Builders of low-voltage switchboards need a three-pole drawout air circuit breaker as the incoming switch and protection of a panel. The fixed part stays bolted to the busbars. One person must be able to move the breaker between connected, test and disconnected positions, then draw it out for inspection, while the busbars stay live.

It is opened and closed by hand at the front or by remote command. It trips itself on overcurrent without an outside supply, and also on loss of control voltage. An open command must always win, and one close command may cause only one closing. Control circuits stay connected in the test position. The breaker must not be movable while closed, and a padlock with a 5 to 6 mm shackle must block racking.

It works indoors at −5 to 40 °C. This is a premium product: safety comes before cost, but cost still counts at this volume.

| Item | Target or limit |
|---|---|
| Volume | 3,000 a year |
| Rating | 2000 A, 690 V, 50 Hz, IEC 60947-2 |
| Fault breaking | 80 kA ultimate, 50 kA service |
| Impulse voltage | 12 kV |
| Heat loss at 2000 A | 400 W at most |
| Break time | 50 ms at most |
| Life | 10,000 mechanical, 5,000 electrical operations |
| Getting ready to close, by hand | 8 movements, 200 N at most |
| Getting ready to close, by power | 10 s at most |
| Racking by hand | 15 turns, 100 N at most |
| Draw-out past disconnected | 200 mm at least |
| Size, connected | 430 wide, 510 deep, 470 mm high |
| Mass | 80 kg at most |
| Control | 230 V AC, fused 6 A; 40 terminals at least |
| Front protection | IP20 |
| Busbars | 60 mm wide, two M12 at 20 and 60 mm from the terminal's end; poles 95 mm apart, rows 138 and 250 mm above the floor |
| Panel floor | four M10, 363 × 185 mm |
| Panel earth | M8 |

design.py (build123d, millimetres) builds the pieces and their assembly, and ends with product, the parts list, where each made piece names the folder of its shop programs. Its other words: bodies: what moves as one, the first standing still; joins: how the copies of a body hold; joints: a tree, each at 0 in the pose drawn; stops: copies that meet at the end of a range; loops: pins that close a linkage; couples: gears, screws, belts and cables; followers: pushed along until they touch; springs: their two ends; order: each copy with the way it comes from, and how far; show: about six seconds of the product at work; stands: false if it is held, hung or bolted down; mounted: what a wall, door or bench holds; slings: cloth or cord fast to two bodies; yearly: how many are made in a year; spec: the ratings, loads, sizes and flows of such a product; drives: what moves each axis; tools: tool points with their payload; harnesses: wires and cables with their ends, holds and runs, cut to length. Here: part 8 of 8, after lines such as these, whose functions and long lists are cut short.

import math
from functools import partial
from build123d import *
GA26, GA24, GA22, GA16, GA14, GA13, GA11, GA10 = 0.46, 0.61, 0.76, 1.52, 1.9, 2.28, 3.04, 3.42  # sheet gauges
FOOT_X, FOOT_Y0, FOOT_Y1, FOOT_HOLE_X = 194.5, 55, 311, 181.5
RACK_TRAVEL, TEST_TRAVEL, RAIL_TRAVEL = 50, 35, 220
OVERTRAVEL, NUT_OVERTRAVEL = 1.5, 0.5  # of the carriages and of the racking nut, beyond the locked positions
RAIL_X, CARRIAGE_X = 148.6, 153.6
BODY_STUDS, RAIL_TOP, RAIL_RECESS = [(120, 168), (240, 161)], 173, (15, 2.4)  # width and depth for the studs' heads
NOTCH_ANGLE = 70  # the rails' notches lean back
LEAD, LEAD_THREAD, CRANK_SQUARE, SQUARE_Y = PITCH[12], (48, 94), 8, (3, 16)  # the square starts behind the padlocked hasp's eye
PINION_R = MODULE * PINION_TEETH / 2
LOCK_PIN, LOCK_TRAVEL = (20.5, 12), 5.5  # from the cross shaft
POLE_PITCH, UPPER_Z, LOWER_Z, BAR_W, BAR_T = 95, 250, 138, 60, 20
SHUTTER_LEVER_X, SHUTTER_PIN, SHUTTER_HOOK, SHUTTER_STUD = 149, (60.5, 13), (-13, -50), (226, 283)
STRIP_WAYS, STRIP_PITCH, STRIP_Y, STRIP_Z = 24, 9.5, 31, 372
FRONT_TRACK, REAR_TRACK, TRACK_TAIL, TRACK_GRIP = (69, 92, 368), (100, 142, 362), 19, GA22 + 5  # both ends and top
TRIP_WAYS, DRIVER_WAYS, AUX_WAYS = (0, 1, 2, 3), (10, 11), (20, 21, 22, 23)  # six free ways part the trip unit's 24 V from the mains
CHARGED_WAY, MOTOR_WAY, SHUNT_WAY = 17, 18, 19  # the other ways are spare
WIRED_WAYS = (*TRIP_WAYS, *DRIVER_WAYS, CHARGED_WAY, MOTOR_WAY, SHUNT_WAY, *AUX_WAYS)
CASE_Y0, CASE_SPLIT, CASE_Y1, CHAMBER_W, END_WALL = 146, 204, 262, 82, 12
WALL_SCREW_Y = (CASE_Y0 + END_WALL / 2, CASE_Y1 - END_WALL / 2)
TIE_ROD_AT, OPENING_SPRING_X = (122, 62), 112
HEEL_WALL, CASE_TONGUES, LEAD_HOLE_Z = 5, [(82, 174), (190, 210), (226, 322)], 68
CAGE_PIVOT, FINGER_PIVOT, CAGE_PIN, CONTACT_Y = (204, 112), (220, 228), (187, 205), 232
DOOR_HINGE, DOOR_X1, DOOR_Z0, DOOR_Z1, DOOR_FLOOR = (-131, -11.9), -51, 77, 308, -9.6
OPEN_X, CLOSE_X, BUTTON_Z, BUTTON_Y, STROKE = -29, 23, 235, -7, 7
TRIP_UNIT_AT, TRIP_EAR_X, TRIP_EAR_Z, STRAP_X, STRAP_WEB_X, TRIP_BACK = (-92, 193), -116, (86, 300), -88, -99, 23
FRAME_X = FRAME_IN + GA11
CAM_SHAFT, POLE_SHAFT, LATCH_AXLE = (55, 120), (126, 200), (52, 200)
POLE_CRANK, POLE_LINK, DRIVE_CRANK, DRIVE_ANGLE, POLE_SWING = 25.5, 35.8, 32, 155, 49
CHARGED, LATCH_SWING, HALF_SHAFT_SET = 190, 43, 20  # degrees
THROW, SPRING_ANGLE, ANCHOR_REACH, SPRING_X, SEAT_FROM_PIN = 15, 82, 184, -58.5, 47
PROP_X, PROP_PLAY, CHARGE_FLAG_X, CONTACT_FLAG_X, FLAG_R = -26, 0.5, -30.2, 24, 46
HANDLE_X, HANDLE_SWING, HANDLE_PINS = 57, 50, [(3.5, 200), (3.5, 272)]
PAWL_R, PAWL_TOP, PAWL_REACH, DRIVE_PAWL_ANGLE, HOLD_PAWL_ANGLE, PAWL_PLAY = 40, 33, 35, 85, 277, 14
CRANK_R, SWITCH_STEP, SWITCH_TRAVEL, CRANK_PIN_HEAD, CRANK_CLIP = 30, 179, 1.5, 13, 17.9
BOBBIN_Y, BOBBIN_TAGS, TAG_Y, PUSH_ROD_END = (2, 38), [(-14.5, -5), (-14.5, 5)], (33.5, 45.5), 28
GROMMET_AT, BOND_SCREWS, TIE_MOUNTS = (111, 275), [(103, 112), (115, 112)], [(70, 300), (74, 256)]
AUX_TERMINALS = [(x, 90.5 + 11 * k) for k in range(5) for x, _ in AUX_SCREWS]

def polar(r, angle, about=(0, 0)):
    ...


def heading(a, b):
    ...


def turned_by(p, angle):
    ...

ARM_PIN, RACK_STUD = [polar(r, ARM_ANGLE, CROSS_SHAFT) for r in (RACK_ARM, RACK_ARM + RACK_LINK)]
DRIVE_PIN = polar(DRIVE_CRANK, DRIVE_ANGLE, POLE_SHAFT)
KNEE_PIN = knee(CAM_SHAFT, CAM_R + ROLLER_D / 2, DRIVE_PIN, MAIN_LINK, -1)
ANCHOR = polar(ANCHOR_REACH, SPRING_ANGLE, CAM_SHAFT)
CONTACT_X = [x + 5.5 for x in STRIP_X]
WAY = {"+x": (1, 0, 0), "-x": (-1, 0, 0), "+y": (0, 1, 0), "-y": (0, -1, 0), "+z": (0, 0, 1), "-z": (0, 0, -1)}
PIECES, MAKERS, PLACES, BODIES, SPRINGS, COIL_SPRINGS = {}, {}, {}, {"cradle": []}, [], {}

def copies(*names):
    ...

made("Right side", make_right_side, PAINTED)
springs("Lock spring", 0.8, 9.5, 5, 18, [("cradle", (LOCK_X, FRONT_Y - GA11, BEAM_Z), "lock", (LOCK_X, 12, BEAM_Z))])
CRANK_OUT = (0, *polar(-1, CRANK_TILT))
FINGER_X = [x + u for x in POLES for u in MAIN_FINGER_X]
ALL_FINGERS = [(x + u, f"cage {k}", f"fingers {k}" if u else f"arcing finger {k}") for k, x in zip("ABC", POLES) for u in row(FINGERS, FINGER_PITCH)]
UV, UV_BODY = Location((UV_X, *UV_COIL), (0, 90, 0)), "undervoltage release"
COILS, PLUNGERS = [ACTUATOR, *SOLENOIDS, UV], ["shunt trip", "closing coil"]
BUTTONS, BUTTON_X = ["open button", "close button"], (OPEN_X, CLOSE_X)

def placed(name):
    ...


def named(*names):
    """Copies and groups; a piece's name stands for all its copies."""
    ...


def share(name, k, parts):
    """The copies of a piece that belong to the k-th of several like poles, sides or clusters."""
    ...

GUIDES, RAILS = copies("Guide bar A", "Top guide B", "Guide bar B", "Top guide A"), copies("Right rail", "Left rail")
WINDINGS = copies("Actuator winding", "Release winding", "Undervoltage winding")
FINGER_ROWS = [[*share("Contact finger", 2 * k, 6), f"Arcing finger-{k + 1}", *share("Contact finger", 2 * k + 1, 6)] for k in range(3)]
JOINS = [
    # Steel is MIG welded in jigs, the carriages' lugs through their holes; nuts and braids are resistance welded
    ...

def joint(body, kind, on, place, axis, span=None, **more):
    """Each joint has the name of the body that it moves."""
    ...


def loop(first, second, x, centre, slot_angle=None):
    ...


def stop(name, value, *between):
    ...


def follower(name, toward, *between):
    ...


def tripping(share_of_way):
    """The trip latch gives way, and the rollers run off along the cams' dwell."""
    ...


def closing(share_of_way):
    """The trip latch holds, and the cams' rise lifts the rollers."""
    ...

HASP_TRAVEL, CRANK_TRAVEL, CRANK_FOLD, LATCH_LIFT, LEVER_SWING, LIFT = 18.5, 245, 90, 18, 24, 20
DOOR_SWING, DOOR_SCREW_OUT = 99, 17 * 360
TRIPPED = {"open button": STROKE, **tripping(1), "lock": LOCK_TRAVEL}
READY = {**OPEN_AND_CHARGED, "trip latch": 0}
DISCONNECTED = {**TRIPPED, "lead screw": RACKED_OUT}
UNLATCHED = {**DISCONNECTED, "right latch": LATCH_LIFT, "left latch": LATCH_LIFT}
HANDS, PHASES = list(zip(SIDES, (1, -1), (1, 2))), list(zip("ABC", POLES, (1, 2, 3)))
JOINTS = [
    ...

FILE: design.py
    joint("limit plunger", "slide", "breaker", PLACES["Limit plunger"][0].position, "+z", (0, SWITCH_TRAVEL)),
    joint("auxiliary plunger", "slide", "breaker", PLACES["Auxiliary plunger"][0].position, "-z", (0, 4)),
    joint("door screw", "screw", "breaker", PLACES["Door screw"][0].position, "-y", (0, DOOR_SCREW_OUT), pitch=0.7, comes_out=True),
    joint("door", "hinge", "breaker", (*DOOR_HINGE, DOOR_Z0), "-z", (0, DOOR_SWING), after={"door screw": DOOR_SCREW_OUT}, holds_by="hand"),
]
LOOPS = [
    *[loop(f"{side} link", f"{side} carriage", s * CARRIAGE_X, RACK_STUD) for side, s, _ in HANDS],
    loop("left rail", "breaker", -RAIL_X, BODY_STUDS[0], NOTCH_ANGLE),
    loop("spring rod", "breaker", SPRING_X, ANCHOR, SPRING_ANGLE),
    loop("latch link", "main link", 0, KNEE_PIN),
    loop("contact flag", "pole shaft", CONTACT_FLAG_X, DRIVE_PIN, heading(LATCH_AXLE, DRIVE_PIN)),
    *[loop(f"link {k}", f"cage {k}", x, CAGE_PIN) for k, x, _ in PHASES],
]
COUPLES = [
    {"follows": "rack", "drive": "lead screw", "ratio": LEAD / 360, "between": ["Racking nut-1", "Lead screw-1"]},
    {"follows": "cross shaft", "drive": "rack", "ratio": math.degrees(1 / PINION_R), "between": ["Pinion-1", "Rack-1"]},
    {"follows": "shutter", "drive": "right lever", "ratio": (turned_by(SHUTTER_PIN, -LEVER_SWING)[1] - SHUTTER_PIN[1]) / LEVER_SWING,
     "between": ["Shutter-1", "Shutter pin-1"]},
]
FOLLOWERS = [
    {"joint": "pointer", "between": ["Pointer pin-1", "Pointer fork-1"], "pushed": True},
    *[follower(f"{side} lever", -1, f"Shutter lever-{n}", f"Shutter stud-{n}") for side, _, n in HANDS],
    follower("interlock", 1, "Feeler pin-1", "Interlock cam-1"),
    follower("trip shaft", -1, "Trip paddle-1", "Open stem-1", "Actuator plunger-1", "Push rod-1", "Undervoltage plunger-1"),
    follower("lockout", -1, "Closing lockout-1", "Drive pin-2", "Trip pin-1"),
    follower("close paddle", 1, "Paddle pin-1", "Close stem-1"),
    follower("closing pawl", -1, "Closing pawl-1", "Closing lockout-1"),
    follower("close shaft", 1, "Closing dog-1", "Closing pawl-1"),
    follower("drive pawl", 1, "Pawl-1", "Ratchet-1"),
    follower("holding pawl", 1, "Pawl-2", "Ratchet-1"),
    follower("spring seat", 1, "Spring seat-2", "Anchor pin-1"),
    follower("prop", 1, "Closing prop-1", "Stop pin-1"),
    follower("charge flag", 1, "Charge flag-1", "Stop pin-1"),
    follower("limit plunger", 1, "Limit plunger-1", "Spring crank-1"),
    follower("auxiliary plunger", 1, "Auxiliary plunger-1", "Drive pin-3"),
    *[follower(f"fingers {k}", -1, share("Main tip", n - 1, 3)[0], f"Fixed pad-{n}") for k, _, n in PHASES],
    *[follower(f"arcing finger {k}", -1, f"Arcing tip-{n}", f"Arcing pad-{n}") for k, _, n in PHASES],
]
STOPS = [
    stop("lock", 0, "Lock slide-1", "Front plate-1"), stop("lock", LOCK_TRAVEL, "Lock slide-1", "Cross shaft-1"),
    stop("rack", -NUT_OVERTRAVEL, "Racking nut-1", "Screw collar-1"),
    *[stop(f"{side} carriage", RACK_TRAVEL + OVERTRAVEL, f"Carriage-{n}", f"Stop post-{n}") for side, _, n in HANDS],
    stop("hasp", 0, "Padlock hasp-1", "Lead screw-1"), stop("hasp", HASP_TRAVEL, "Padlock hasp-1", "Front beam-1"),
    stop("crank", 0, "Crank handle-1", "Front beam-1"),
    *[s for side, _, n in HANDS for s in (
        stop(f"{side} rail", 0, RAILS[n - 1], f"Rail rivet-{2 * n - 1}"), stop(f"{side} rail", RAIL_TRAVEL, RAILS[n - 1], f"Rail rivet-{2 * n}"))],
    stop("breaker", 0, "Body stud-1", "Right rail-1"), stop("interlock", 0, "Feeler pin-1", "Right cheek-1"),
    *[s for n, body in enumerate(BUTTONS, 1) for s in (
        stop(body, 0, f"Stem clip-{n}", "Front cover-1"), stop(body, STROKE, f"{body.capitalize()}-1", "Front cover-1"))],
    *[s for n, body in enumerate(PLUNGERS, 1) for s in (
        stop(body, 0, f"Plunger clip-{n}", f"Coil core-{n}"), stop(body, STROKE, f"Coil plunger-{n}", f"Coil core-{n}"))],
    stop("trip actuator", 0, "Actuator plunger-1", "Actuator core-1"), stop("trip actuator", STROKE, "Reset slide-1", "Slide stop-1"),
    stop(UV_BODY, 0, "Undervoltage plunger-1", "Undervoltage core-1"), stop(UV_BODY, STROKE, "Undervoltage plunger-1", "Undervoltage stop-1"),
    stop("handle", 0, "Handle lever-1", "Motor post-2"), stop("handle", HANDLE_SWING, "Handle lever-1", "Motor post-3"),
    stop("pole shaft", POLE_SWING, "Strike plate-1", "Opening buffer-1"),
    stop("door", 0, "Door-1", "Front cover-1"),
]

DRIVES = [
    {"joint": "cam shaft", "by": ["Motor case-1", "Motor hub-1"], "rated": 40, "peak": 60, "speed": 42, "brake": False},
    # These two windings only let go: the forces are those of the plungers' springs
    *[{"joint": body, "by": [f"{name} winding-1", f"{name} plunger-1"], "rated": end, "peak": start, "speed": 400, "brake": False}
      for body, name, start, end in (("trip actuator", "Actuator", 31, 24), (UV_BODY, "Undervoltage", 24, 17))],
    *[{"joint": body, "by": [f"Release winding-{n}", f"Coil plunger-{n}"], "rated": 30, "peak": 40, "speed": 400, "brake": False}
      for n, body in enumerate(PLUNGERS, 1)],
]
SHOW = [{"move": move, "seconds": seconds} for seconds, move in (
    (0.15, {"handle": PAWL_PLAY}),
    (0.4, {"handle": HANDLE_SWING, "cam shaft": HANDLE_SWING - PAWL_PLAY}),
    (0.7, {"handle": 0, "cam shaft": CHARGED}),
    (0.2, {"door screw": DOOR_SCREW_OUT}),
    (0.5, {"door": DOOR_SWING}),
    (0.1, {"trip actuator": STROKE}),
    *[(0.05, tripping(k / 5)) for k in range(1, 6)],
    (0.1, READY),
    (0.2, {"trip actuator": 0, **READY}),
    (0.2, {"close button": STROKE, "closing coil": STROKE}),
    *[(0.05, closing(k / 5)) for k in range(6)],
    (0.05, {"cam shaft": 360}),
    (0.1, {"close button": 0, "closing coil": 0}),
    (0.15, {"shunt trip": STROKE}),
    *[(0.05, tripping(k / 5)) for k in range(1, 6)],
    (0.2, {"shunt trip": 0, **TRIPPED}),
    (1.4, DISCONNECTED),
    (0.2, {**UNLATCHED, UV_BODY: STROKE}),
    (1.2, {"right rail": RAIL_TRAVEL}))]


# ---------------------------------------------------------------- order of assembly
# In the mechanism, the poles and the racking drive, each screw without a lock washer is set with medium-strength thread locker.
# Pivots, latch faces, cams, ratchet, lead screw, rack and rails are greased; clusters and blades get contact grease.
def put(way, travel, *names):
    """A step for each name."""
    return [{"put": named(n), "from": list(WAY.get(way, way)), "travel": travel} for n in names]


def lead_in(name, *path):
    return [{"put": named(name), "path": [list(move) for move in path]}]

def fit(travel, *names):
    """Screws, pins and inserts come along their own axis: from the head's side, or from the other with a negative travel."""
    steps = []
    for name in names:
        ways = {}
        for copy in named(name):
            piece, _, n = copy.rpartition("-")
            way = Plane(PLACES[piece][int(n) - 1]).z_dir * math.copysign(1, travel)
            ways.setdefault(tuple(round(v, 5) + 0 for v in way), []).append(copy)
        steps += [step for way, same in ways.items() for step in put(way, abs(travel), same)]
    return steps


def bolt_up(*names):
    return fit(25, *[f"{name} {part}" for name in names for part in ("washer", "lock washer", "bolt")])


def group(name, first, *steps):
    return [{"group": name, "steps": [{"put": named(first)}, *sum(steps, [])]}]


def pole_steps(k):
    def own(name):
        return share(name, k, 3)

    return sum([
        *[group(f"tipped {copy}", copy, put("+y", 10, tip, own("Braid")[FINGER_ROWS[k].index(copy)]))
          for copy, tip in zip(own("Contact finger") + own("Arcing finger"), own("Main tip") + own("Arcing tip"))],
        group(f"runner {k + 1}", own("Arc runner"), put("-y", 10, own("Arcing pad"))),
        group(f"fixed contact {k + 1}", own("Upper terminal"), put("-z", 10, own("Terminal heel")), put("-y", 10, own("Fixed pad")),
              put("+z", 10, f"@runner {k + 1}"), fit(15, own("Runner screw"))),
        group(f"cage {k + 1}", own("Contact cage"), put("-y", 30, own("Pole link")), fit(-75, own("Cage pin"))),
        group(f"pole {k + 1}", own("Lower terminal"), put("-z", 10, own("Pivot block")),
              put("-y", 20, *[f"@tipped {copy}" for copy in FINGER_ROWS[k]]),
              put("-y", 70, own("Spring shield"), own("Contact spring"), f"@cage {k + 1}"), fit(85, own("Finger shaft"), own("Cage pivot"))),
        group(f"chute {k + 1}", own("Chute jacket"), put("+z", 80, own("Splitter"), own("Chute baffle"), own("Chute mesh"), own("Chute lid")))], [])


def bobbin_steps(n):
    return group(f"bobbin {n}", f"Coil bobbin-{n}", fit(12, share("Bobbin tag", n - 1, len(COILS))), [{"put": [WINDINGS[n - 1]], "in_place": "wound"}])


def solenoid_steps(n, name):
    return (group(f"plunger {n}", f"Coil plunger-{n}", put("-y", 12, f"Push rod-{n}"))
            + group(name, f"Coil yoke-{n}", fit(10, share("Yoke nut", n, len(COILS))), put("+z", 30, f"@bobbin {n + 1}"),
                    put("+y", 55, f"Coil core-{n}", f"Plunger spring-{n}", f"@plunger {n}"), put("+z" if n == 1 else "-z", 20, f"Plunger clip-{n}")))


def coil_screws(*coils):
    return fit(10, *[share(f"Coil {part}", n, len(COILS)) for n in coils for part in ("washer", "lock washer", "screw")])


def cluster_steps(k):
    jaws = [put(way, 30, share("Cluster finger", j, 12), share("Cluster spring", j, 12)) for way, j in (("+z", 2 * k), ("-z", 2 * k + 1))]
    return (group(f"connector {k + 1}", f"Connector-{k + 1}", put("-y", 50, f"Connector flange-{k + 1}"))
            + group(f"cluster {k + 1}", f"Cluster cage-{k + 1}", *jaws, fit(75, share("Cluster pin", k, 6))))


def slide_steps(side, s, n):
    outside, inside = (s, 0, 0), (-s, 0, 0)
    return (group(f"{side} rail", RAILS[n - 1], put(outside, 10, f"Latch stud-{n}", f"Rail latch-{n}"), put("+z", 20, f"Latch stud clip-{n}"),
                  put("-y", 20, f"Rail latch spring-{n}", f"{side.capitalize()} rail grip-1"), fit(-12, share("Rail grip pin", n - 1, 2)))
            + group(f"{side} slide", f"Carriage-{n}", put(inside, 10, f"Carriage lug-{n}"), put(outside, 10, f"Racking stud-{n}"),
                    put(inside, 30, f"@{side} rail"), fit(15, share("Rail rivet", n - 1, 2)), lead_in(GUIDES[2 * n - 2], (0, 0, -6), (s * 30, 0, 0))))


def guide_steps(level):
    """Dowels and bolts the lower (0) or the upper (1) guides."""
    def own(name):
        return share(name, level, 4) + share(name, level + 2, 4)

    return fit(-16, own("Guide dowel")) + fit(25, *[own(f"Guide {part}") for part in ("washer", "lock washer", "bolt")])


def numbered(name, count):
    return [f"@{name} {n + 1}" for n in range(count)]


BREAKER_STEPS = [
    *[pole_steps(k) for k in range(3)],
    *[bobbin_steps(n) for n in range(1, len(COILS) + 1)],
    *[solenoid_steps(n, name) for n, name in enumerate(PLUNGERS, 1)],
    group("trip actuator", "Actuator yoke", fit(10, share("Yoke nut", 0, len(COILS))), put("+z", 30, "@bobbin 1"),
          put("-y", 45, "Actuator magnet", "Actuator core", "Actuator spring", "Actuator plunger", "Slide nut")),
    group(UV_BODY, "Coil yoke-3", fit(10, share("Yoke nut", 3, len(COILS))), put("+x", 30, "@bobbin 4"),
          put("-y", 55, "Undervoltage core", "Undervoltage spring", "Undervoltage plunger"),
          put("-z", 20, "Undervoltage bracket", "Undervoltage stop"), coil_screws(3)),
    group("reset slide", "Reset slide", put("-y", 15, "Reset button")),
    group("front case", "Front case", fit(15, "Case insert", "Mechanism insert", "Accessory insert", share("Chute insert", 0, 2), share("Cheek insert", 0, 2)),
          fit(15, "Hood insert", "Driver insert", "Driver board", "Driver screw"), put("-y", 20, "Opening buffer")),
    group("pole shaft", "Pole shaft", put("-x", 120, "Pole crank-3", "Pole crank-2", "Pole crank-1"),
          put("+x", 120, "Pole crank-4", "Pole crank-5", "Pole crank-6"), fit(-45, "Drive pin-1", "Drive pin-3"),
          put("+z", 20, ["Drive clip-1", "Drive clip-3"]), *[put((s, 0, 0), 30, f"Stop arm-{n}", f"Strike plate-{n}") for _, s, n in HANDS]),
    group("cam shaft", "Cam shaft", put("-x", 50, "Closing cam-2", "Stop pin", ["Outer ring-2", "Inner ring-2"])),
    group("toggle", "Knee pin", put("+x", 45, "Roller-2", "Latch link-2", "Main link", "Latch link-1", "Roller-1"), put("+z", 20, "Knee clip"),
          put("+z", 40, "Trip latch"), fit(-25, "Latch pin"), put("-y", 20, "Latch clip"), fit(10, "Latch hook pin-1")),
    group("right frame", "Right frame", put("+x", 10, "Pawl stud", "Grommet-1", "Pawl anchor pin-2", "Coupler anchor pin", "@closing coil"),
          put("-x", 20, "Bearing housing-1", "@shunt trip"), coil_screws(1, 2)),
    group("close paddle", "Close paddle", put("-x", 30, "Paddle hub", "Paddle pin", "Closing pawl"), put("+z", 10, "Closing pawl clip"),
          put("+x", 15, "Coupler hook pin"), put("-y", 30, "Coupler spring")),
    group("mechanism", "Left frame", fit(20, "Grommet-2", share("Bond nut", 0, 2)),
          put("+x", 20, "Bearing housing-2", "@trip actuator", "Frame spacer", "Latch axle", "Stop rod"),
          coil_screws(0), fit(15, copies("Spacer screw")[:4]),
          put("+x", 100, "Charge flag", "Closing prop", "Latch hook pin-2", "Axle sleeve", "@cam shaft", "Prop spring", "@toggle", "Latch spring",
              "Closing cam-1", ["Outer ring-1", "Inner ring-1"], "Contact flag"),
          put("+x", 100, "Closing lockout", "@right frame"),
          fit(15, "Spacer screw-5", "Motor post"), put("+x", 120, "Trip shaft", "Close shaft"), put("+z", 14, [f"Shaft clip-{n}" for n in (1, 2, 4)]),
          fit(22, "Closing dog"), fit(-22, "Trip pin"), put("+x", 35, "@close paddle"), put("+z", 14, "Shaft clip-3"),
          put("+z", 70, "Trip paddle"), put("-z", 20, "Interlock paddle"),
          fit(9, *copies("Paddle screw")), fit(-25, "Shaft hook pin"), put("-x", 20, "Shaft spring", "Slide stop"), put("+z", 55, "@reset slide")),
    group("spring crank", "Spring crank", fit(-25, "Crank pin")),
    group("closing spring", "Spring rod", put((0, *polar(1, SPRING_ANGLE)), 170, "Spring seat-1", "Closing spring", "Spring seat-2")),
    group("handle", "Handle lever", put("-x", 15, "Pawl-1", "Pawl rivet", "Pawl hook pin-1", "Pawl anchor pin-1", "Pawl spring-1"),
          put("+x", 10, "Handle hook pin"), put("-y", 40, "Handle grip"), fit(20, "Handle pin")),
    group("right cheek", "Right cheek", fit(10, share("Body stud", 0, 2), share("Cheek nut", 0, 2), "Shutter stud-1"), fit(-10, "End bush-1"),
          put("-x", 20, "Interlock lever", "Interlock rivet", "Feeler pin", "Toe pin")),
    group("left cheek", "Left cheek", fit(10, share("Body stud", 1, 2), share("Cheek nut", 1, 2), "Shutter stud-2"), fit(-10, "End bush-2")),
    group("earth strap", "Earth strap", fit(10, share("Bond nut", 1, 2))),
    group("guard", "Bottom guard", fit(10, "Guard nut")),
    *[group(f"strap {n}", f"Trip strap-{n}", fit(10, f"Strap nut-{n}")) for n in (1, 2)],
    group("keypad", "Keypad", fit(10, "Key pill")),
    group("trip board", "Trip board", put("-y", 10, "Display", "@keypad")),
    group("trip unit", "Trip case", put("-y", 30, "@trip board", "Trip face"), fit(25, "Board screw")),
    *[group(body, f"{body.capitalize()}", put("+y", 10, body.capitalize().replace("button", "stem"))) for body in BUTTONS],
    group("cover", "Front cover", put("-y", 70, "Rating plate", "Button spring", "@open button", "@close button"),
          put("+z", 15, "Stem clip"), put("+y", 80, "Flag pane", "Door insert"), put("-y", 20, "Door", "Door screw"),
          *[lead_in(f"Door pin-{n}", (0, 0, z), (0, 15, 0)) for n, z in ((1, -3.2), (2, 3.2))]),
    group("breaker", "Rear case", fit(15, "Sensor insert", share("Chute insert", 1, 2), share("Cheek insert", 1, 2)),
          put("-y", 110, *numbered("fixed contact", 3), *numbered("pole", 3)), fit(50, "Heel washer", "Heel screw"),
          put("+y", 70, "Current sensor"), put("-y", 80, "Tie sleeve", "@front case"), fit(70, "Case washer", "Case screw"),
          put("-y", 60, "Shaft bearing", "@pole shaft", "Bearing cap"), fit(155, "Tie washer", "Bearing screw"),
          lead_in("Link pin", (-19.5, 0, 0), (0, -7.8, 3), (0, -6, 8), (0, 0, 25)), lead_in("Link clip", (0, 0, 16), (0, -20, 0)),
          put("+z", 40, "Crank hood"), fit(15, "Hood screw"),
          put("-y", 80, "@mechanism"), fit(15, *copies("Frame screw")), fit(-70, "Drive pin-2"), put("+z", 14, "Drive clip-2"),
          put("-x", 30, "@spring crank", "Crank cap", "Crank screw", ["Limit switch-1", "Limit plunger-1"], "Limit screw"),
          put("-x", 125, "Anchor pin"), put("+z", 25, "Anchor clip"), put("-x", 45, "@closing spring"), put("-z", 16, "Crank clip"),
          put("+x", 55, "Ratchet", "Pawl-2", "Pawl hook pin-2"), put("-z", 20, "Pawl clip"), put("+y", 12, "Pawl spring-2"),
          put("+x", 55, "@handle"), put("+x", 30, "Handle spring"),
          lead_in(["Motor case-1", "Motor hub-1"], (36, 0, 0), (0, -140, 0)), fit(15, "Motor screw"),
          put("+z", 200, "Handle guard"), fit(15, "Handle guard screw"),
          lead_in(["Auxiliary switch-1", "Auxiliary plunger-1"], (0, 0, 140)), fit(12, "Auxiliary screw", "Tie mount"), fit(22, "Mount screw"),
          put("+x", 12, f"@{UV_BODY}", "Undervoltage screw"),
          put("+x", 30, "@right cheek"), fit(15, share("Cheek screw", 0, 2)[:4]), put("-z", 20, "Tie rod"), fit(15, "Cheek screw-5"),
          put("-x", 30, "@earth strap"), lead_in(share("Bond screw", 0, 2), (-52, 0, 0), (0, -170, 0)),
          put("-x", 30, "@left cheek"), fit(15, share("Cheek screw", 1, 2)),
          put("-y", 9, "Opening spring"), fit(15, share("Bond screw", 1, 2)),
          put("+z", 90, *numbered("chute", 3), "Chute screw"), put("-y", 20, *numbered("strap", 2), "Strap screw", "@trip unit"), fit(40, "Trip unit screw"),
          put("+z", 30, "Contact deck", "Front track", "Rear track", "Deck screw"), put("+y", 70, "Sensor cover", "Sensor screw"),
          put("-z", 25, "@guard"), fit(12, "Guard screw"), put("-y", 90, "@cover", "Cover screw")),
]
CRADLE_STEPS = [
    *[cluster_steps(k) for k in range(6)],
    *[slide_steps(*hand) for hand in HANDS],
    group("back", "Back moulding", fit(15, "Flange insert", "Shutter insert"), put("+y", 50, *numbered("connector", 6), "Flange screw"),
          put("-y", 70, *numbered("cluster", 6), "Cluster screw", "Cluster shield", "Shutter", "Shutter bush", "Shutter screw")),
    group("terminal strip", "Left end block",
          *[put("+x", 15, f"Terminal module-{n}", share("Terminal nut", n - 1, STRIP_WAYS), [f"Front finger-{n}", f"Rear finger-{n}"])
            for n in range(1, STRIP_WAYS + 1)],
          put("+x", 15, "Right end block"), fit(250, "Strip rod"), fit(15, "Strip nut", "Terminal screw"), put("-y", 10, "Marker strip")),
    *[group(f"bracket {n}", f"Strip bracket-{n}", fit(6, share("Bracket top nut", n - 1, 2), f"Bracket nut-{n}")) for n in (1, 2)],
    group("top", "Top cover", fit(10, "Top nut"), put("-z", 45, "Arc shield", "Arc barrier"),
          *[lead_in(f"@bracket {n}", (-s * 10, 0, 0), (0, -50, 0)) for _, s, n in HANDS],
          fit(15, "Barrier rivet", "Shield rivet", "Bracket screw"), put("-z", 50, "@terminal strip"), fit(30, "Strip washer", "Strip screw")),
    group("rack", "Rack", put("+z", 35, "Racking nut", "Nut screw")),
    group("lock", "Lock slide", fit(10, "Lock pin")),
    group("cross shaft", "Cross shaft", put("+x", 190, "Pinion", "Index plate-1", "@lock", "Index plate-2", "Racking arm-1"), fit(10, "Pinion screw"),
          put("-x", 120, "Pointer fork", "Racking arm-2"), fit(10, "Arm stud"),
          put("+x", 12, "Racking link-1"), put("-x", 12, "Racking link-2"), put("+z", 20, "Arm stud clip")),
    group("crank", "Crank socket", put(CRANK_OUT, 20, "Crank arm", "Crank handle"), fit(15, "Crank hinge pin")),
    group("front plate", "Front plate", fit(10, "Plate nut")),
    group("right side", "Right side", fit(10, "Earth stud")),
    group("earth contact", "Earth contact", fit(10, "Earth nut")),
    [{"put": named("Base pan")}],
    put("-y", 20, "@front plate"), put("+z", 50, "Rack cheek"), put("-y", 20, "Screw bush"), put("+y", 10, "Thrust washer"),
    put("+z", 50, "@rack", "Screw collar"), put("-y", 75, "Lead screw"), fit(25, "Collar pin"),
    put("+z", 50, "@cross shaft", "Pinion bearing"), fit(25, "Pinion washer", "Pinion lock washer"),
    *[lead_in(share("Pinion bolt", n - 1, 2), (s * 20, 0, 0), (0, 0, 60)) for _, s, n in HANDS],
    put("-y", 85, "Pointer spindle"), put("+z", 20, "Pointer clip"), fit(30, "Pointer pin"),
    put("-y", 60, "Pointer", "Lock guide", "Lock screw", "Lock spring", "Lock button"), fit(15, "Button pin"),
    put("-y", 60, "Padlock hasp", "Front beam", "Beam screw", "Warning label"),
    *[lead_in(("@right side", "Left side")[n - 1], (s * 8, 0, 0), (0, 0, 60)) + put((s, 0, 0), 20, f"Cross bush-{n}", f"{side.capitalize()} foot") for side, s, n in HANDS],
    lead_in("@earth contact", (-13, 0, 0), (0, 0, 60)), fit(20, "Earth stud washer", "Earth stud lock washer", "Earth stud nut"), bolt_up("Foot", "Earth"), fit(20, "Foot nut"),
    fit(15, "Stop post"), bolt_up("Stop"), put("-x", 30, "@right slide", "Interlock cam"), put("+x", 30, "@left slide"),
    guide_steps(0), put("+z", 18, "Racking stud clip"), fit(-16, "Cam dowel"), fit(15, "Cam nut"), bolt_up("Cam"),
    lead_in("@breaker", (0, *polar(LIFT, NOTCH_ANGLE)), (0, 0, 360)),
    put("-y", 330, "Top guide A", "Top guide B"), guide_steps(1),
    *[group(f"{side} lever", f"Lever post-{n}", put((s, 0, 0), 20, f"Shutter lever-{n}", f"Lever sleeve-{n}", f"Lever hook pin-{n}")) for side, s, n in HANDS],
    put("+y", 150, "@right lever", "@left lever"), put("+z", 190, "Spring post"), bolt_up("Lever", "Post"),
    put("+z", 190, "Shutter spring"), put("+y", 90, "@back"), bolt_up("Back"), fit(20, "Back nut washer", "Back nut"), fit(14, "Shutter pin"),
    put("+x", 20, "Lifting grip-1"), put("-x", 20, "Lifting grip-2"), put("+z", 70, "@top"),
    fit(14, "Top washer", "Top lock washer", "Top screw"), put(CRANK_OUT, CRANK_TRAVEL, "@crank"),
]


# ---------------------------------------------------------------- wiring
def tail(way, track):
    """The spade on the tail of a front (0) or rear (1) contact track."""
    name, (_, y, z) = (("Front track", FRONT_TRACK), ("Rear track", REAR_TRACK))[track]
    return {"on": f"{name}-{WIRED_WAYS.index(way) + 1}", "by": "spade 4.8", "row": WAY["+x"],
            "at": [CONTACT_X[way], y - GA22 / 2, z - TRACK_TAIL + 3], "out": WAY["-z"]}


def tails(*ways):
    """Ends named as the terminals are numbered: odd in the front row, even in the rear."""
    return {f"X{2 * way + track + 1}": tail(way, track) for way in ways for track in (0, 1)}


def tags(n):
    return {f"T{k}": {"on": tag, "by": "solder", "at": list((COILS[n - 1] * Pos(x, TAG_Y[1] - 1, z)).position), "out": WAY["+y"]}
            for k, (tag, (x, z)) in enumerate(zip(share("Bobbin tag", n - 1, len(COILS)), BOBBIN_TAGS), 1)}


def aux_terminal(n):
    return {"on": "Auxiliary switch-1", "by": "ferrule", "at": [*AUX_TERMINALS[n - 1], 260], "out": WAY["+z"]}


def plug(ref, **more):
    return {"board": "Trip board-1", "ref": ref, **more}


def driver_plug(n, ref):
    return {"board": f"Driver board-{n}", "ref": ref, "keyed": {"J1": "white housing", "J2": "red housing"}[ref]}


def hold(place, along, tie=None):
    return {**({"tie": tie} if tie else {}), "at": list(place), "along": WAY[along]}


def rod_tie(x, side):
    return hold((x, TIE_ROD_AT[0] + side * 9.2, TIE_ROD_AT[1]), "-x", "Tie rod-1")


def strap_tie(n, y, off):
    return hold((STRAP_WEB_X + off, y, TRIP_EAR_Z[n - 1]), "-y", f"Trip strap-{n}")


def fan(ends, lengths, to):
    return [[end, length, to] for end, length in zip(ends, lengths)]


LIVE, NEUTRAL, SWITCHED, SIGNAL = [f"0.75 mm2 {colour} 600 V" for colour in ("red", "blue", "black", "orange")]
SENSOR_CORES = [("CT1", "red", 0.4), ("CT2", "black", 0.4), ("COIL", "white", 0.01), ("REF", "grey", 0.01)]
TRIP_CORES = [("+24V", "red"), ("GND", "black"), ("BUS_A", "white"), ("BUS_B", "grey"), ("ALARM_C", "orange"), ("ALARM_E", "brown"),
              ("FAULT_C", "violet"), ("FAULT_E", "pink")]
AUX_ENDS = {f"S{n}": aux_terminal(n) for n in range(2, len(AUX_TERMINALS) + 1)}
DRIVER_RUNS = [([78, [-30, 93, 329]], [98, [-26, 116, 323], [-46, 103, 329]]), ([38], [70])]
HARNESSES = [
    {"name": "Sensors", "after": "Trip unit screw-1",
     "ends": {"unit": plug("J1"),
              **{k: {"on": f"Current sensor-{n}", "by": "solder", "at": [x, CASE_Y1 - 6, LOWER_Z - 23.5], "out": WAY["-z"], "row": WAY["+x"], "pitch": 2.5}
                 for k, x, n in PHASES}},
     "holds": {"r1": rod_tie(70, 1), "r2": rod_tie(-24, 1), "r3": rod_tie(-62, 1), "s1": strap_tie(1, 102, 5.6), "s2": strap_tie(1, 70, 5.6),
               **{f"seal {k}": {"by": "glue", "on": "Front case-1", **hold((x, WALL_SCREW_Y[0], LEAD_HOLE_Z - 3), "-y")} for k, x, _ in PHASES}},
     "runs": [*[{"via": [k, 140, [x, CASE_Y1 - 7, 88], [x, CASE_Y1 - 22, 77], f"seal {k}", long, to], "cover": "twisted"}
                for (k, x, _), (to, long) in zip(PHASES, (("s1", 60), ("r2", 38), ("r1", 39)))],
              {"via": ["r1", 96, "r2", 39, "r3", 64, [-88, 126, 78], "s1", 33, "s2", 70, "unit"], "cover": "twisted"}],
     "wires": [["REF" if net == "REF" else f"{net}_{k}", f"{k}.{pin}", f"unit.{4 * n - 4 + pin}", f"AWG24 {colour} 600 V", amps]
               for k, _, n in PHASES for pin, (net, colour, amps) in enumerate(SENSOR_CORES, 1)]},
    {"name": "Trip actuator", "after": "Trip unit screw-1",
     "ends": {"unit": plug("J3", fitted_in_place=True), **tags(1)},
     "holds": {"fork": hold((-22, *GROMMET_AT), "-x"), "s1": strap_tie(2, 85, 2.8), "s2": strap_tie(2, 58, 2.8)},
     "runs": [*fan(tags(1), (25, 26), "fork"),
              {"via": ["fork", 100, [-FRAME_X - 6, *GROMMET_AT], [-84, 110, 290], "s1", 28, "s2", 65, "unit"], "cover": "twisted"}],
     "wires": [["RAIL", "unit.1", "T1.1", "AWG22 red"], ["ACTUATOR", "unit.2", "T2.1", "AWG22 black"]]},
    {"name": "Trip unit", "after": "Deck screw-1",
     "ends": {"unit": plug("J2"), **tails(*TRIP_WAYS)},
     "holds": {"s1": strap_tie(2, 112, -3.4), "s2": strap_tie(2, 68, -4)},
     "runs": [*fan(("X1", "X3", "X5", "X7"), (55, 55, 60, 75), "s2"), *fan(("X2", "X4", "X6", "X8"), (55, 55, 65, 75), "s1"),
              {"via": ["s1", 46, "s2", 70, "unit"], "cover": "twisted"}],
     "wires": [[net, f"X{pin}.1", f"unit.{pin}", f"AWG22 {colour}", 0.2] for pin, (net, colour) in enumerate(TRIP_CORES, 1)]},
    *[{"name": name, "after": "Deck screw-1",
       "ends": {"driver": driver_plug(n, "J1"), **tails(way)},
       "runs": [[end, *run, "driver"] for end, run in zip(tails(way), runs)],
       "wires": [["L", f"X{2 * way + 1}.1", "driver.1", LIVE, 0.1], ["N", f"X{2 * way + 2}.1", "driver.2", NEUTRAL, 0.1]]}
      for n, (name, way, runs) in enumerate(zip(("Undervoltage supply", "Closing command"), DRIVER_WAYS, DRIVER_RUNS), 1)],
    {"name": "Undervoltage coil", "after": "Deck screw-1",
     "ends": {"driver": driver_plug(1, "J2"), **tags(4)},
     "holds": {"pin": hold((8, ANCHOR[0], ANCHOR[1] + 9), "+x", "Anchor pin-1"), "fork": hold((50, 108, 316), "+y")},
     "runs": [{"via": ["driver", 70, "pin", 60, [FRAME_X, 88, 321], "fork"], "cover": "twisted"}, *fan(tags(4), (38, 39), "fork")],
     "wires": [["COIL_MINUS", "driver.1", "T1.1", SWITCHED, 0.16], ["COIL_PLUS", "driver.2", "T2.1", LIVE, 0.16]]},
    {"name": "Charging and closing", "after": "Deck screw-1",
     "ends": {**tails(CHARGED_WAY, MOTOR_WAY), "driver": driver_plug(2, "J2"), **tags(3),
              "motor": {"on": "Motor case-1", "by": "lead", "at": [103, 75, 166], "out": WAY["+y"], "row": WAY["+z"], "pitch": 3},
              "limit": {"on": "Limit switch-1", "by": "ferrule", "at": [-FRAME_X - 10.5, 70, 78], "out": WAY["+y"], "row": WAY["-x"], "pitch": 4.5}},
     "holds": {**{f"m{n}": hold((mount * Pos(0, 0, 14)).position, "-z", f"Tie mount-{n}") for n, mount in enumerate(PLACES["Tie mount"], 1)},
               "fork": hold((75, 105.2, 182), "-z"), "r1": rod_tie(58, -1), "r2": rod_tie(-16, -1)},
     "runs": [*fan((*tails(CHARGED_WAY, MOTOR_WAY), "driver"), (70, 42, 70, 38, 80), "m1"), *fan(tags(3), (35, 28), "fork"), ["motor", 50, "fork"],
              {"via": ["m1", 45, "m2", 86, [73, 106, 212], "fork", 68, [86, 104, 156], "m3", 82, [90, 114, 82], "r1", 76, "r2", 67, [-42, 106, 63], "limit"],
               "cover": "spiral"}],
     "wires": [["MOTOR_L", "X37.1", "limit.1", LIVE, 0.6], ["MOTOR_RUN", "limit.2", "motor.1", LIVE, 0.6], ["MOTOR_N", "motor.2", "X38.1", NEUTRAL, 0.6],
               ["CHARGED_IN", "X35.1", "limit.3", SIGNAL, 2], ["CHARGED", "limit.4", "X36.1", SIGNAL, 2],
               ["COIL_MINUS", "driver.1", "T1.1", SWITCHED], ["COIL_PLUS", "driver.2", "T2.1", LIVE]]},
    {"name": "Shunt trip", "after": "Deck screw-1",
     "ends": {"X40": tail(SHUNT_WAY, 1), "S1": aux_terminal(1), **tags(2)},
     "holds": {"meet": hold((58, GROMMET_AT[0], 279), "-x"), "fork": hold((24, *GROMMET_AT), "-x")},
     "runs": [*fan(("X40", "S1"), (70, 52), "meet"), ["meet", 35, [FRAME_X + 4, *GROMMET_AT], "fork"], *fan(tags(2), (28, 27), "fork")],
     "wires": [["SHUNT_CLOSED", "S1.1", "T1.1", LIVE], ["SHUNT_N", "T2.1", "X40.1", NEUTRAL]]},
    {"name": "Auxiliary contacts", "after": "Deck screw-1",
     "ends": {"X39": tail(SHUNT_WAY, 0), **tails(*AUX_WAYS), **AUX_ENDS},
     "holds": {"waist": hold((106, 115, 300), "-z")},
     "runs": [*fan(("X39", *tails(*AUX_WAYS)), (65, 57, 54, 53, 49, 50, 47, 50, 47), "waist"),
              *fan(AUX_ENDS, (51, 41, 45, 38, 42, 40, 43, 45, 48), "waist")],
     "wires": [["SHUNT_L", "X39.1", "S2.1", LIVE], *[[f"AUX_{n}", f"{end}.1", f"S{n}.1", SIGNAL, 6] for n, end in enumerate(tails(*AUX_WAYS), 3)]]},
]

# Supplies and what they feed
#   Main circuit, 690 V 2000 A: upper connectors, clusters, poles, clusters, lower connectors.
#   Control supply, 230 V AC fused 6 A in the panel, to the terminal strip, and through its fingers to the tracks on the deck:
#     undervoltage release (21, 22), through the left driver board: 4.4 A for 80 ms, then 0.16 A;
#     closing coil (23, 24), through the right driver board: 4.4 A for 80 ms, once for each command;
#     charging motor 85 W (37, 38), through the limit switch's make contact, whose break contact signals the charged spring (35, 36);
#     shunt trip 4.3 A (39, 40), through an auxiliary make contact. Four auxiliary contacts are free (41 to 48).
#   The three current sensors feed the trip unit, which releases the trip actuator with 24 V. 24 V DC (1, 2) keeps it awake without load.
product = {
    "name": "Drawout air circuit breaker",
    "yearly": 3000,
    "pieces": PIECES,
    "bodies": BODIES,
    "joins": JOINS,
    "joints": JOINTS,
    "loops": LOOPS,
    "couples": COUPLES,
    "followers": FOLLOWERS,
    "stops": STOPS,
    "springs": SPRINGS,
    "slings": [[copy, "breaker", body] for copy, (_, _, body) in zip(copies("Braid"), ALL_FINGERS)],
    "drives": DRIVES,
    "harnesses": HARNESSES,
    "tools": [{"on": "Main tip-1", "at": [FINGER_X[0], CONTACT_Y, UPPER_Z - 2], "payload_kg": 0}],
    "order": sum(BREAKER_STEPS + CRADLE_STEPS, []),
    "show": SHOW,
    "stands": False,
    "mounted": ["Right foot-1", "Left foot-1"],
    "spec": {
        "size": [2 * FOOT_X, 460, 421],
        "grams": 70000,
        "volts": 690, "amps": 2000, "hz": 50, "ka": 80, "bil_kv": 12, "watts_lost": 360, "cooling": "AN", "ip": "IP20",
        "loads": [{"joint": "handle", "newtons": 250}, {"joint": "lead screw", "newton_metres": 8}],
        "mates": [[copy, "bar end 60"] for copy in copies("Connector")],
        "swap": {"pull": [0, -1, 0], "grip": "Right rail grip-1", "release": "lock", "live": False, "tools": True},
    },
}

if __name__ == "__main__":
    assembly = Compound(children=[
        *placed("Right side"),  # Right side
        *placed("Left side"),  # Left side
        *placed("Top cover"),  # Top cover
        *placed("Arc shield"),  # Arc shield
        *placed("Arc barrier"),  # Arc barrier
        *placed("Barrier rivet"),  # Barrier rivet
        *placed("Shield rivet"),  # Shield rivet
        *placed("Top washer"),  # Top washer
        *placed("Top lock washer"),  # Top lock washer
        *placed("Top screw"),  # Top screw
        *placed("Top nut"),  # Top nut
        *placed("Lifting grip"),  # Lifting grip
        *placed("Right foot"),  # Right foot
        *placed("Left foot"),  # Left foot
        *placed("Foot washer"),  # Foot washer
        *placed("Foot lock washer"),  # Foot lock washer
        *placed("Foot bolt"),  # Foot bolt
        *placed("Foot nut"),  # Foot nut
        *placed("Earth washer"),  # Earth washer
        *placed("Earth lock washer"),  # Earth lock washer
        *placed("Earth bolt"),  # Earth bolt
        *placed("Earth contact"),  # Earth contact
        *placed("Earth nut"),  # Earth nut
        *placed("Earth stud"),  # Earth stud
        *placed("Earth stud washer"),  # Earth stud washer
        *placed("Earth stud lock washer"),  # Earth stud lock washer
        *placed("Earth stud nut"),  # Earth stud nut
        *placed("Base pan"),  # Base pan
        *placed("Front plate"),  # Front plate
        *placed("Plate nut"),  # Plate nut
        *placed("Rack cheek"),  # Rack cheek
        *placed("Front beam"),  # Front beam
        *placed("Beam screw"),  # Beam screw
        *placed("Warning label"),  # Warning label
        *placed("Lead screw"),  # Lead screw
        *placed("Screw bush"),  # Screw bush
        *placed("Thrust washer"),  # Thrust washer
        *placed("Screw collar"),  # Screw collar
        *placed("Collar pin"),  # Collar pin
        *placed("Racking nut"),  # Racking nut
        *placed("Rack"),  # Rack
        *placed("Nut screw"),  # Nut screw
        *placed("Cross shaft"),  # Cross shaft
        *placed("Pinion"),  # Pinion
        *placed("Pinion screw"),  # Pinion screw
        *placed("Pinion bearing"),  # Pinion bearing
        *placed("Pinion washer"),  # Pinion washer
        *placed("Pinion lock washer"),  # Pinion lock washer
        *placed("Pinion bolt"),  # Pinion bolt
        *placed("Racking arm"),  # Racking arm
        *placed("Arm stud"),  # Arm stud
        *placed("Arm stud clip"),  # Arm stud clip
        *placed("Racking link"),  # Racking link
        *placed("Index plate"),  # Index plate
        *placed("Pointer fork"),  # Pointer fork
        *placed("Cross bush"),  # Cross bush
        *placed("Lock slide"),  # Lock slide
        *placed("Lock pin"),  # Lock pin
        *placed("Lock guide"),  # Lock guide
        *placed("Lock screw"),  # Lock screw
        *placed("Lock button"),  # Lock button
        *placed("Button pin"),  # Button pin
        *placed("Lock spring"),  # Lock spring
        *placed("Pointer spindle"),  # Pointer spindle
        *placed("Pointer"),  # Pointer
        *placed("Pointer clip"),  # Pointer clip
        *placed("Pointer pin"),  # Pointer pin
        *placed("Padlock hasp"),  # Padlock hasp
        *placed("Crank socket"),  # Crank socket
        *placed("Crank arm"),  # Crank arm
        *placed("Crank handle"),  # Crank handle
        *placed("Crank hinge pin"),  # Crank hinge pin
        *placed("Guide bar A"),  # Guide bar A
        *placed("Guide bar B"),  # Guide bar B
        *placed("Top guide A"),  # Top guide A
        *placed("Top guide B"),  # Top guide B
        *placed("Guide washer"),  # Guide washer
        *placed("Guide lock washer"),  # Guide lock washer
        *placed("Guide bolt"),  # Guide bolt
        *placed("Guide dowel"),  # Guide dowel
        *placed("Stop washer"),  # Stop washer
        *placed("Stop lock washer"),  # Stop lock washer
        *placed("Stop bolt"),  # Stop bolt
        *placed("Stop post"),  # Stop post
        *placed("Carriage"),  # Carriage
        *placed("Carriage lug"),  # Carriage lug
        *placed("Racking stud"),  # Racking stud
        *placed("Racking stud clip"),  # Racking stud clip
        *placed("Right rail"),  # Right rail
        *placed("Left rail"),  # Left rail
        *placed("Rail rivet"),  # Rail rivet
        *placed("Latch stud"),  # Latch stud
        *placed("Latch stud clip"),  # Latch stud clip
        *placed("Rail latch"),  # Rail latch
        *placed("Right rail grip"),  # Right rail grip
        *placed("Left rail grip"),  # Left rail grip
        *placed("Rail grip pin"),  # Rail grip pin
        *placed("Rail latch spring"),  # Rail latch spring
        *placed("Interlock cam"),  # Interlock cam
        *placed("Cam washer"),  # Cam washer
        *placed("Cam lock washer"),  # Cam lock washer
        *placed("Cam bolt"),  # Cam bolt
        *placed("Cam nut"),  # Cam nut
        *placed("Cam dowel"),  # Cam dowel
        *placed("Back moulding"),  # Back moulding
        *placed("Back washer"),  # Back washer
        *placed("Back lock washer"),  # Back lock washer
        *placed("Back bolt"),  # Back bolt
        *placed("Back nut washer"),  # Back nut washer
        *placed("Back nut"),  # Back nut
        *placed("Connector"),  # Connector
        *placed("Connector flange"),  # Connector flange
        *placed("Flange insert"),  # Flange insert
        *placed("Flange screw"),  # Flange screw
        *placed("Cluster cage"),  # Cluster cage
        *placed("Cluster finger"),  # Cluster finger
        *placed("Cluster spring"),  # Cluster spring
        *placed("Cluster pin"),  # Cluster pin
        *placed("Cluster screw"),  # Cluster screw
        *placed("Cluster shield"),  # Cluster shield
        *placed("Shutter insert"),  # Shutter insert
        *placed("Shutter bush"),  # Shutter bush
        *placed("Shutter screw"),  # Shutter screw
        *placed("Shutter"),  # Shutter
        *placed("Shutter lever"),  # Shutter lever
        *placed("Shutter pin"),  # Shutter pin
        *placed("Lever hook pin"),  # Lever hook pin
        *placed("Lever post"),  # Lever post
        *placed("Lever sleeve"),  # Lever sleeve
        *placed("Lever washer"),  # Lever washer
        *placed("Lever lock washer"),  # Lever lock washer
        *placed("Lever bolt"),  # Lever bolt
        *placed("Spring post"),  # Spring post
        *placed("Post washer"),  # Post washer
        *placed("Post lock washer"),  # Post lock washer
        *placed("Post bolt"),  # Post bolt
        *placed("Shutter spring"),  # Shutter spring
        *placed("Terminal module"),  # Terminal module
        *placed("Front finger"),  # Front finger
        *placed("Rear finger"),  # Rear finger
        *placed("Terminal screw"),  # Terminal screw
        *placed("Terminal nut"),  # Terminal nut
        *placed("Right end block"),  # Right end block
        *placed("Left end block"),  # Left end block
        *placed("Marker strip"),  # Marker strip
        *placed("Strip rod"),  # Strip rod
        *placed("Strip nut"),  # Strip nut
        *placed("Strip bracket"),  # Strip bracket
        *placed("Bracket screw"),  # Bracket screw
        *placed("Bracket top nut"),  # Bracket top nut
        *placed("Strip washer"),  # Strip washer
        *placed("Strip screw"),  # Strip screw
        *placed("Bracket nut"),  # Bracket nut
        *placed("Contact deck"),  # Contact deck
        *placed("Front track"),  # Front track
        *placed("Rear track"),  # Rear track
        *placed("Deck screw"),  # Deck screw
        *placed("Front case"),  # Front case
        *placed("Rear case"),  # Rear case
        *placed("Case insert"),  # Case insert
        *placed("Case washer"),  # Case washer
        *placed("Case screw"),  # Case screw
        *placed("Upper terminal"),  # Upper terminal
        *placed("Lower terminal"),  # Lower terminal
        *placed("Terminal heel"),  # Terminal heel
        *placed("Pivot block"),  # Pivot block
        *placed("Heel washer"),  # Heel washer
        *placed("Heel screw"),  # Heel screw
        *placed("Fixed pad"),  # Fixed pad
        *placed("Arc runner"),  # Arc runner
        *placed("Arcing pad"),  # Arcing pad
        *placed("Runner screw"),  # Runner screw
        *placed("Contact cage"),  # Contact cage
        *placed("Cage pivot"),  # Cage pivot
        *placed("Finger shaft"),  # Finger shaft
        *placed("Cage pin"),  # Cage pin
        *placed("Contact finger"),  # Contact finger
        *placed("Main tip"),  # Main tip
        *placed("Arcing finger"),  # Arcing finger
        *placed("Arcing tip"),  # Arcing tip
        *placed("Spring shield"),  # Spring shield
        *placed("Contact spring"),  # Contact spring
        *placed("Braid"),  # Braid
        *placed("Current sensor"),  # Current sensor
        *placed("Sensor cover"),  # Sensor cover
        *placed("Sensor insert"),  # Sensor insert
        *placed("Sensor screw"),  # Sensor screw
        *placed("Chute jacket"),  # Chute jacket
        *placed("Splitter"),  # Splitter
        *placed("Chute baffle"),  # Chute baffle
        *placed("Chute mesh"),  # Chute mesh
        *placed("Chute lid"),  # Chute lid
        *placed("Chute insert"),  # Chute insert
        *placed("Chute screw"),  # Chute screw
        *placed("Right cheek"),  # Right cheek
        *placed("Left cheek"),  # Left cheek
        *placed("Body stud"),  # Body stud
        *placed("Shutter stud"),  # Shutter stud
        *placed("Cheek nut"),  # Cheek nut
        *placed("Cheek insert"),  # Cheek insert
        *placed("Cheek screw"),  # Cheek screw
        *placed("Tie rod"),  # Tie rod
        *placed("Bottom guard"),  # Bottom guard
        *placed("Guard nut"),  # Guard nut
        *placed("Guard screw"),  # Guard screw
        *placed("Pole shaft"),  # Pole shaft
        *placed("Pole crank"),  # Pole crank
        *placed("Shaft bearing"),  # Shaft bearing
        *placed("Bearing cap"),  # Bearing cap
        *placed("Mechanism insert"),  # Mechanism insert
        *placed("Tie sleeve"),  # Tie sleeve
        *placed("Tie washer"),  # Tie washer
        *placed("Bearing screw"),  # Bearing screw
        *placed("End bush"),  # End bush
        *placed("Stop arm"),  # Stop arm
        *placed("Strike plate"),  # Strike plate
        *placed("Opening buffer"),  # Opening buffer
        *placed("Pole link"),  # Pole link
        *placed("Link pin"),  # Link pin
        *placed("Link clip"),  # Link clip
        *placed("Crank hood"),  # Crank hood
        *placed("Hood insert"),  # Hood insert
        *placed("Hood screw"),  # Hood screw
        *placed("Drive pin"),  # Drive pin
        *placed("Drive clip"),  # Drive clip
        *placed("Opening spring"),  # Opening spring
        *placed("Main link"),  # Main link
        *placed("Knee pin"),  # Knee pin
        *placed("Knee clip"),  # Knee clip
        *placed("Roller"),  # Roller
        *placed("Latch link"),  # Latch link
        *placed("Latch pin"),  # Latch pin
        *placed("Latch clip"),  # Latch clip
        *placed("Trip latch"),  # Trip latch
        *placed("Closing prop"),  # Closing prop
        *placed("Latch hook pin"),  # Latch hook pin
        *placed("Latch spring"),  # Latch spring
        *placed("Prop spring"),  # Prop spring
        *placed("Latch axle"),  # Latch axle
        *placed("Axle sleeve"),  # Axle sleeve
        *placed("Stop rod"),  # Stop rod
        *placed("Closing lockout"),  # Closing lockout
        *placed("Charge flag"),  # Charge flag
        *placed("Contact flag"),  # Contact flag
        *placed("Trip shaft"),  # Trip shaft
        *placed("Close shaft"),  # Close shaft
        *placed("Trip paddle"),  # Trip paddle
        *placed("Close paddle"),  # Close paddle
        *placed("Paddle hub"),  # Paddle hub
        *placed("Paddle pin"),  # Paddle pin
        *placed("Closing pawl"),  # Closing pawl
        *placed("Closing pawl clip"),  # Closing pawl clip
        *placed("Coupler anchor pin"),  # Coupler anchor pin
        *placed("Coupler hook pin"),  # Coupler hook pin
        *placed("Coupler spring"),  # Coupler spring
        *placed("Closing dog"),  # Closing dog
        *placed("Trip pin"),  # Trip pin
        *placed("Interlock paddle"),  # Interlock paddle
        *placed("Paddle screw"),  # Paddle screw
        *placed("Shaft clip"),  # Shaft clip
        *placed("Shaft hook pin"),  # Shaft hook pin
        *placed("Shaft spring"),  # Shaft spring
        *placed("Right frame"),  # Right frame
        *placed("Left frame"),  # Left frame
        *placed("Frame screw"),  # Frame screw
        *placed("Frame spacer"),  # Frame spacer
        *placed("Spacer screw"),  # Spacer screw
        *placed("Bearing housing"),  # Bearing housing
        *placed("Outer ring"),  # Outer ring
        *placed("Inner ring"),  # Inner ring
        *placed("Cam shaft"),  # Cam shaft
        *placed("Closing cam"),  # Closing cam
        *placed("Stop pin"),  # Stop pin
        *placed("Spring crank"),  # Spring crank
        *placed("Crank pin"),  # Crank pin
        *placed("Crank clip"),  # Crank clip
        *placed("Crank cap"),  # Crank cap
        *placed("Crank screw"),  # Crank screw
        *placed("Spring rod"),  # Spring rod
        *placed("Spring seat"),  # Spring seat
        *placed("Closing spring"),  # Closing spring
        *placed("Anchor pin"),  # Anchor pin
        *placed("Anchor clip"),  # Anchor clip
        *placed("Ratchet"),  # Ratchet
        *placed("Pawl"),  # Pawl
        *placed("Pawl hook pin"),  # Pawl hook pin
        *placed("Pawl anchor pin"),  # Pawl anchor pin
        *placed("Pawl spring"),  # Pawl spring
        *placed("Pawl rivet"),  # Pawl rivet
        *placed("Pawl stud"),  # Pawl stud
        *placed("Pawl clip"),  # Pawl clip
        *placed("Handle lever"),  # Handle lever
        *placed("Handle grip"),  # Handle grip
        *placed("Handle pin"),  # Handle pin
        *placed("Handle hook pin"),  # Handle hook pin
        *placed("Handle spring"),  # Handle spring
        *placed("Motor post"),  # Motor post
        *placed("Motor case"),  # Motor case
        *placed("Motor hub"),  # Motor hub
        *placed("Motor screw"),  # Motor screw
        *placed("Handle guard"),  # Handle guard
        *placed("Handle guard screw"),  # Handle guard screw
        *placed("Limit switch"),  # Limit switch
        *placed("Limit plunger"),  # Limit plunger
        *placed("Limit screw"),  # Limit screw
        *placed("Auxiliary switch"),  # Auxiliary switch
        *placed("Auxiliary plunger"),  # Auxiliary plunger
        *placed("Auxiliary screw"),  # Auxiliary screw
        *placed("Accessory insert"),  # Accessory insert
        *placed("Actuator yoke"),  # Actuator yoke
        *placed("Actuator winding"),  # Actuator winding
        *placed("Actuator magnet"),  # Actuator magnet
        *placed("Actuator core"),  # Actuator core
        *placed("Actuator plunger"),  # Actuator plunger
        *placed("Actuator spring"),  # Actuator spring
        *placed("Reset slide"),  # Reset slide
        *placed("Slide nut"),  # Slide nut
        *placed("Slide stop"),  # Slide stop
        *placed("Reset button"),  # Reset button
        *placed("Undervoltage bracket"),  # Undervoltage bracket
        *placed("Undervoltage winding"),  # Undervoltage winding
        *placed("Undervoltage core"),  # Undervoltage core
        *placed("Undervoltage plunger"),  # Undervoltage plunger
        *placed("Undervoltage spring"),  # Undervoltage spring
        *placed("Undervoltage stop"),  # Undervoltage stop
        *placed("Undervoltage screw"),  # Undervoltage screw
        *placed("Coil yoke"),  # Coil yoke
        *placed("Coil bobbin"),  # Coil bobbin
        *placed("Bobbin tag"),  # Bobbin tag
        *placed("Release winding"),  # Release winding
        *placed("Coil core"),  # Coil core
        *placed("Coil plunger"),  # Coil plunger
        *placed("Push rod"),  # Push rod
        *placed("Plunger clip"),  # Plunger clip
        *placed("Plunger spring"),  # Plunger spring
        *placed("Yoke nut"),  # Yoke nut
        *placed("Coil washer"),  # Coil washer
        *placed("Coil lock washer"),  # Coil lock washer
        *placed("Coil screw"),  # Coil screw
        *placed("Driver board"),  # Driver board
        *placed("Driver insert"),  # Driver insert
        *placed("Driver screw"),  # Driver screw
        *placed("Interlock lever"),  # Interlock lever
        *placed("Interlock rivet"),  # Interlock rivet
        *placed("Feeler pin"),  # Feeler pin
        *placed("Toe pin"),  # Toe pin
        *placed("Front cover"),  # Front cover
        *placed("Cover screw"),  # Cover screw
        *placed("Rating plate"),  # Rating plate
        *placed("Flag pane"),  # Flag pane
        *placed("Door"),  # Door
        *placed("Door pin"),  # Door pin
        *placed("Door insert"),  # Door insert
        *placed("Door screw"),  # Door screw
        *placed("Open button"),  # Open button
        *placed("Close button"),  # Close button
        *placed("Open stem"),  # Open stem
        *placed("Close stem"),  # Close stem
        *placed("Stem clip"),  # Stem clip
        *placed("Button spring"),  # Button spring
        *placed("Trip strap"),  # Trip strap
        *placed("Strap nut"),  # Strap nut
        *placed("Strap screw"),  # Strap screw
        *placed("Trip case"),  # Trip case
        *placed("Trip face"),  # Trip face
        *placed("Trip board"),  # Trip board
        *placed("Keypad"),  # Keypad
        *placed("Key pill"),  # Key pill
        *placed("Display"),  # Display
        *placed("Board screw"),  # Board screw
        *placed("Trip unit screw"),  # Trip unit screw
        *placed("Grommet"),  # Grommet
        *placed("Tie mount"),  # Tie mount
        *placed("Mount screw"),  # Mount screw
        *placed("Earth strap"),  # Earth strap
        *placed("Bond screw"),  # Bond screw
        *placed("Bond nut"),  # Bond nut
    ])
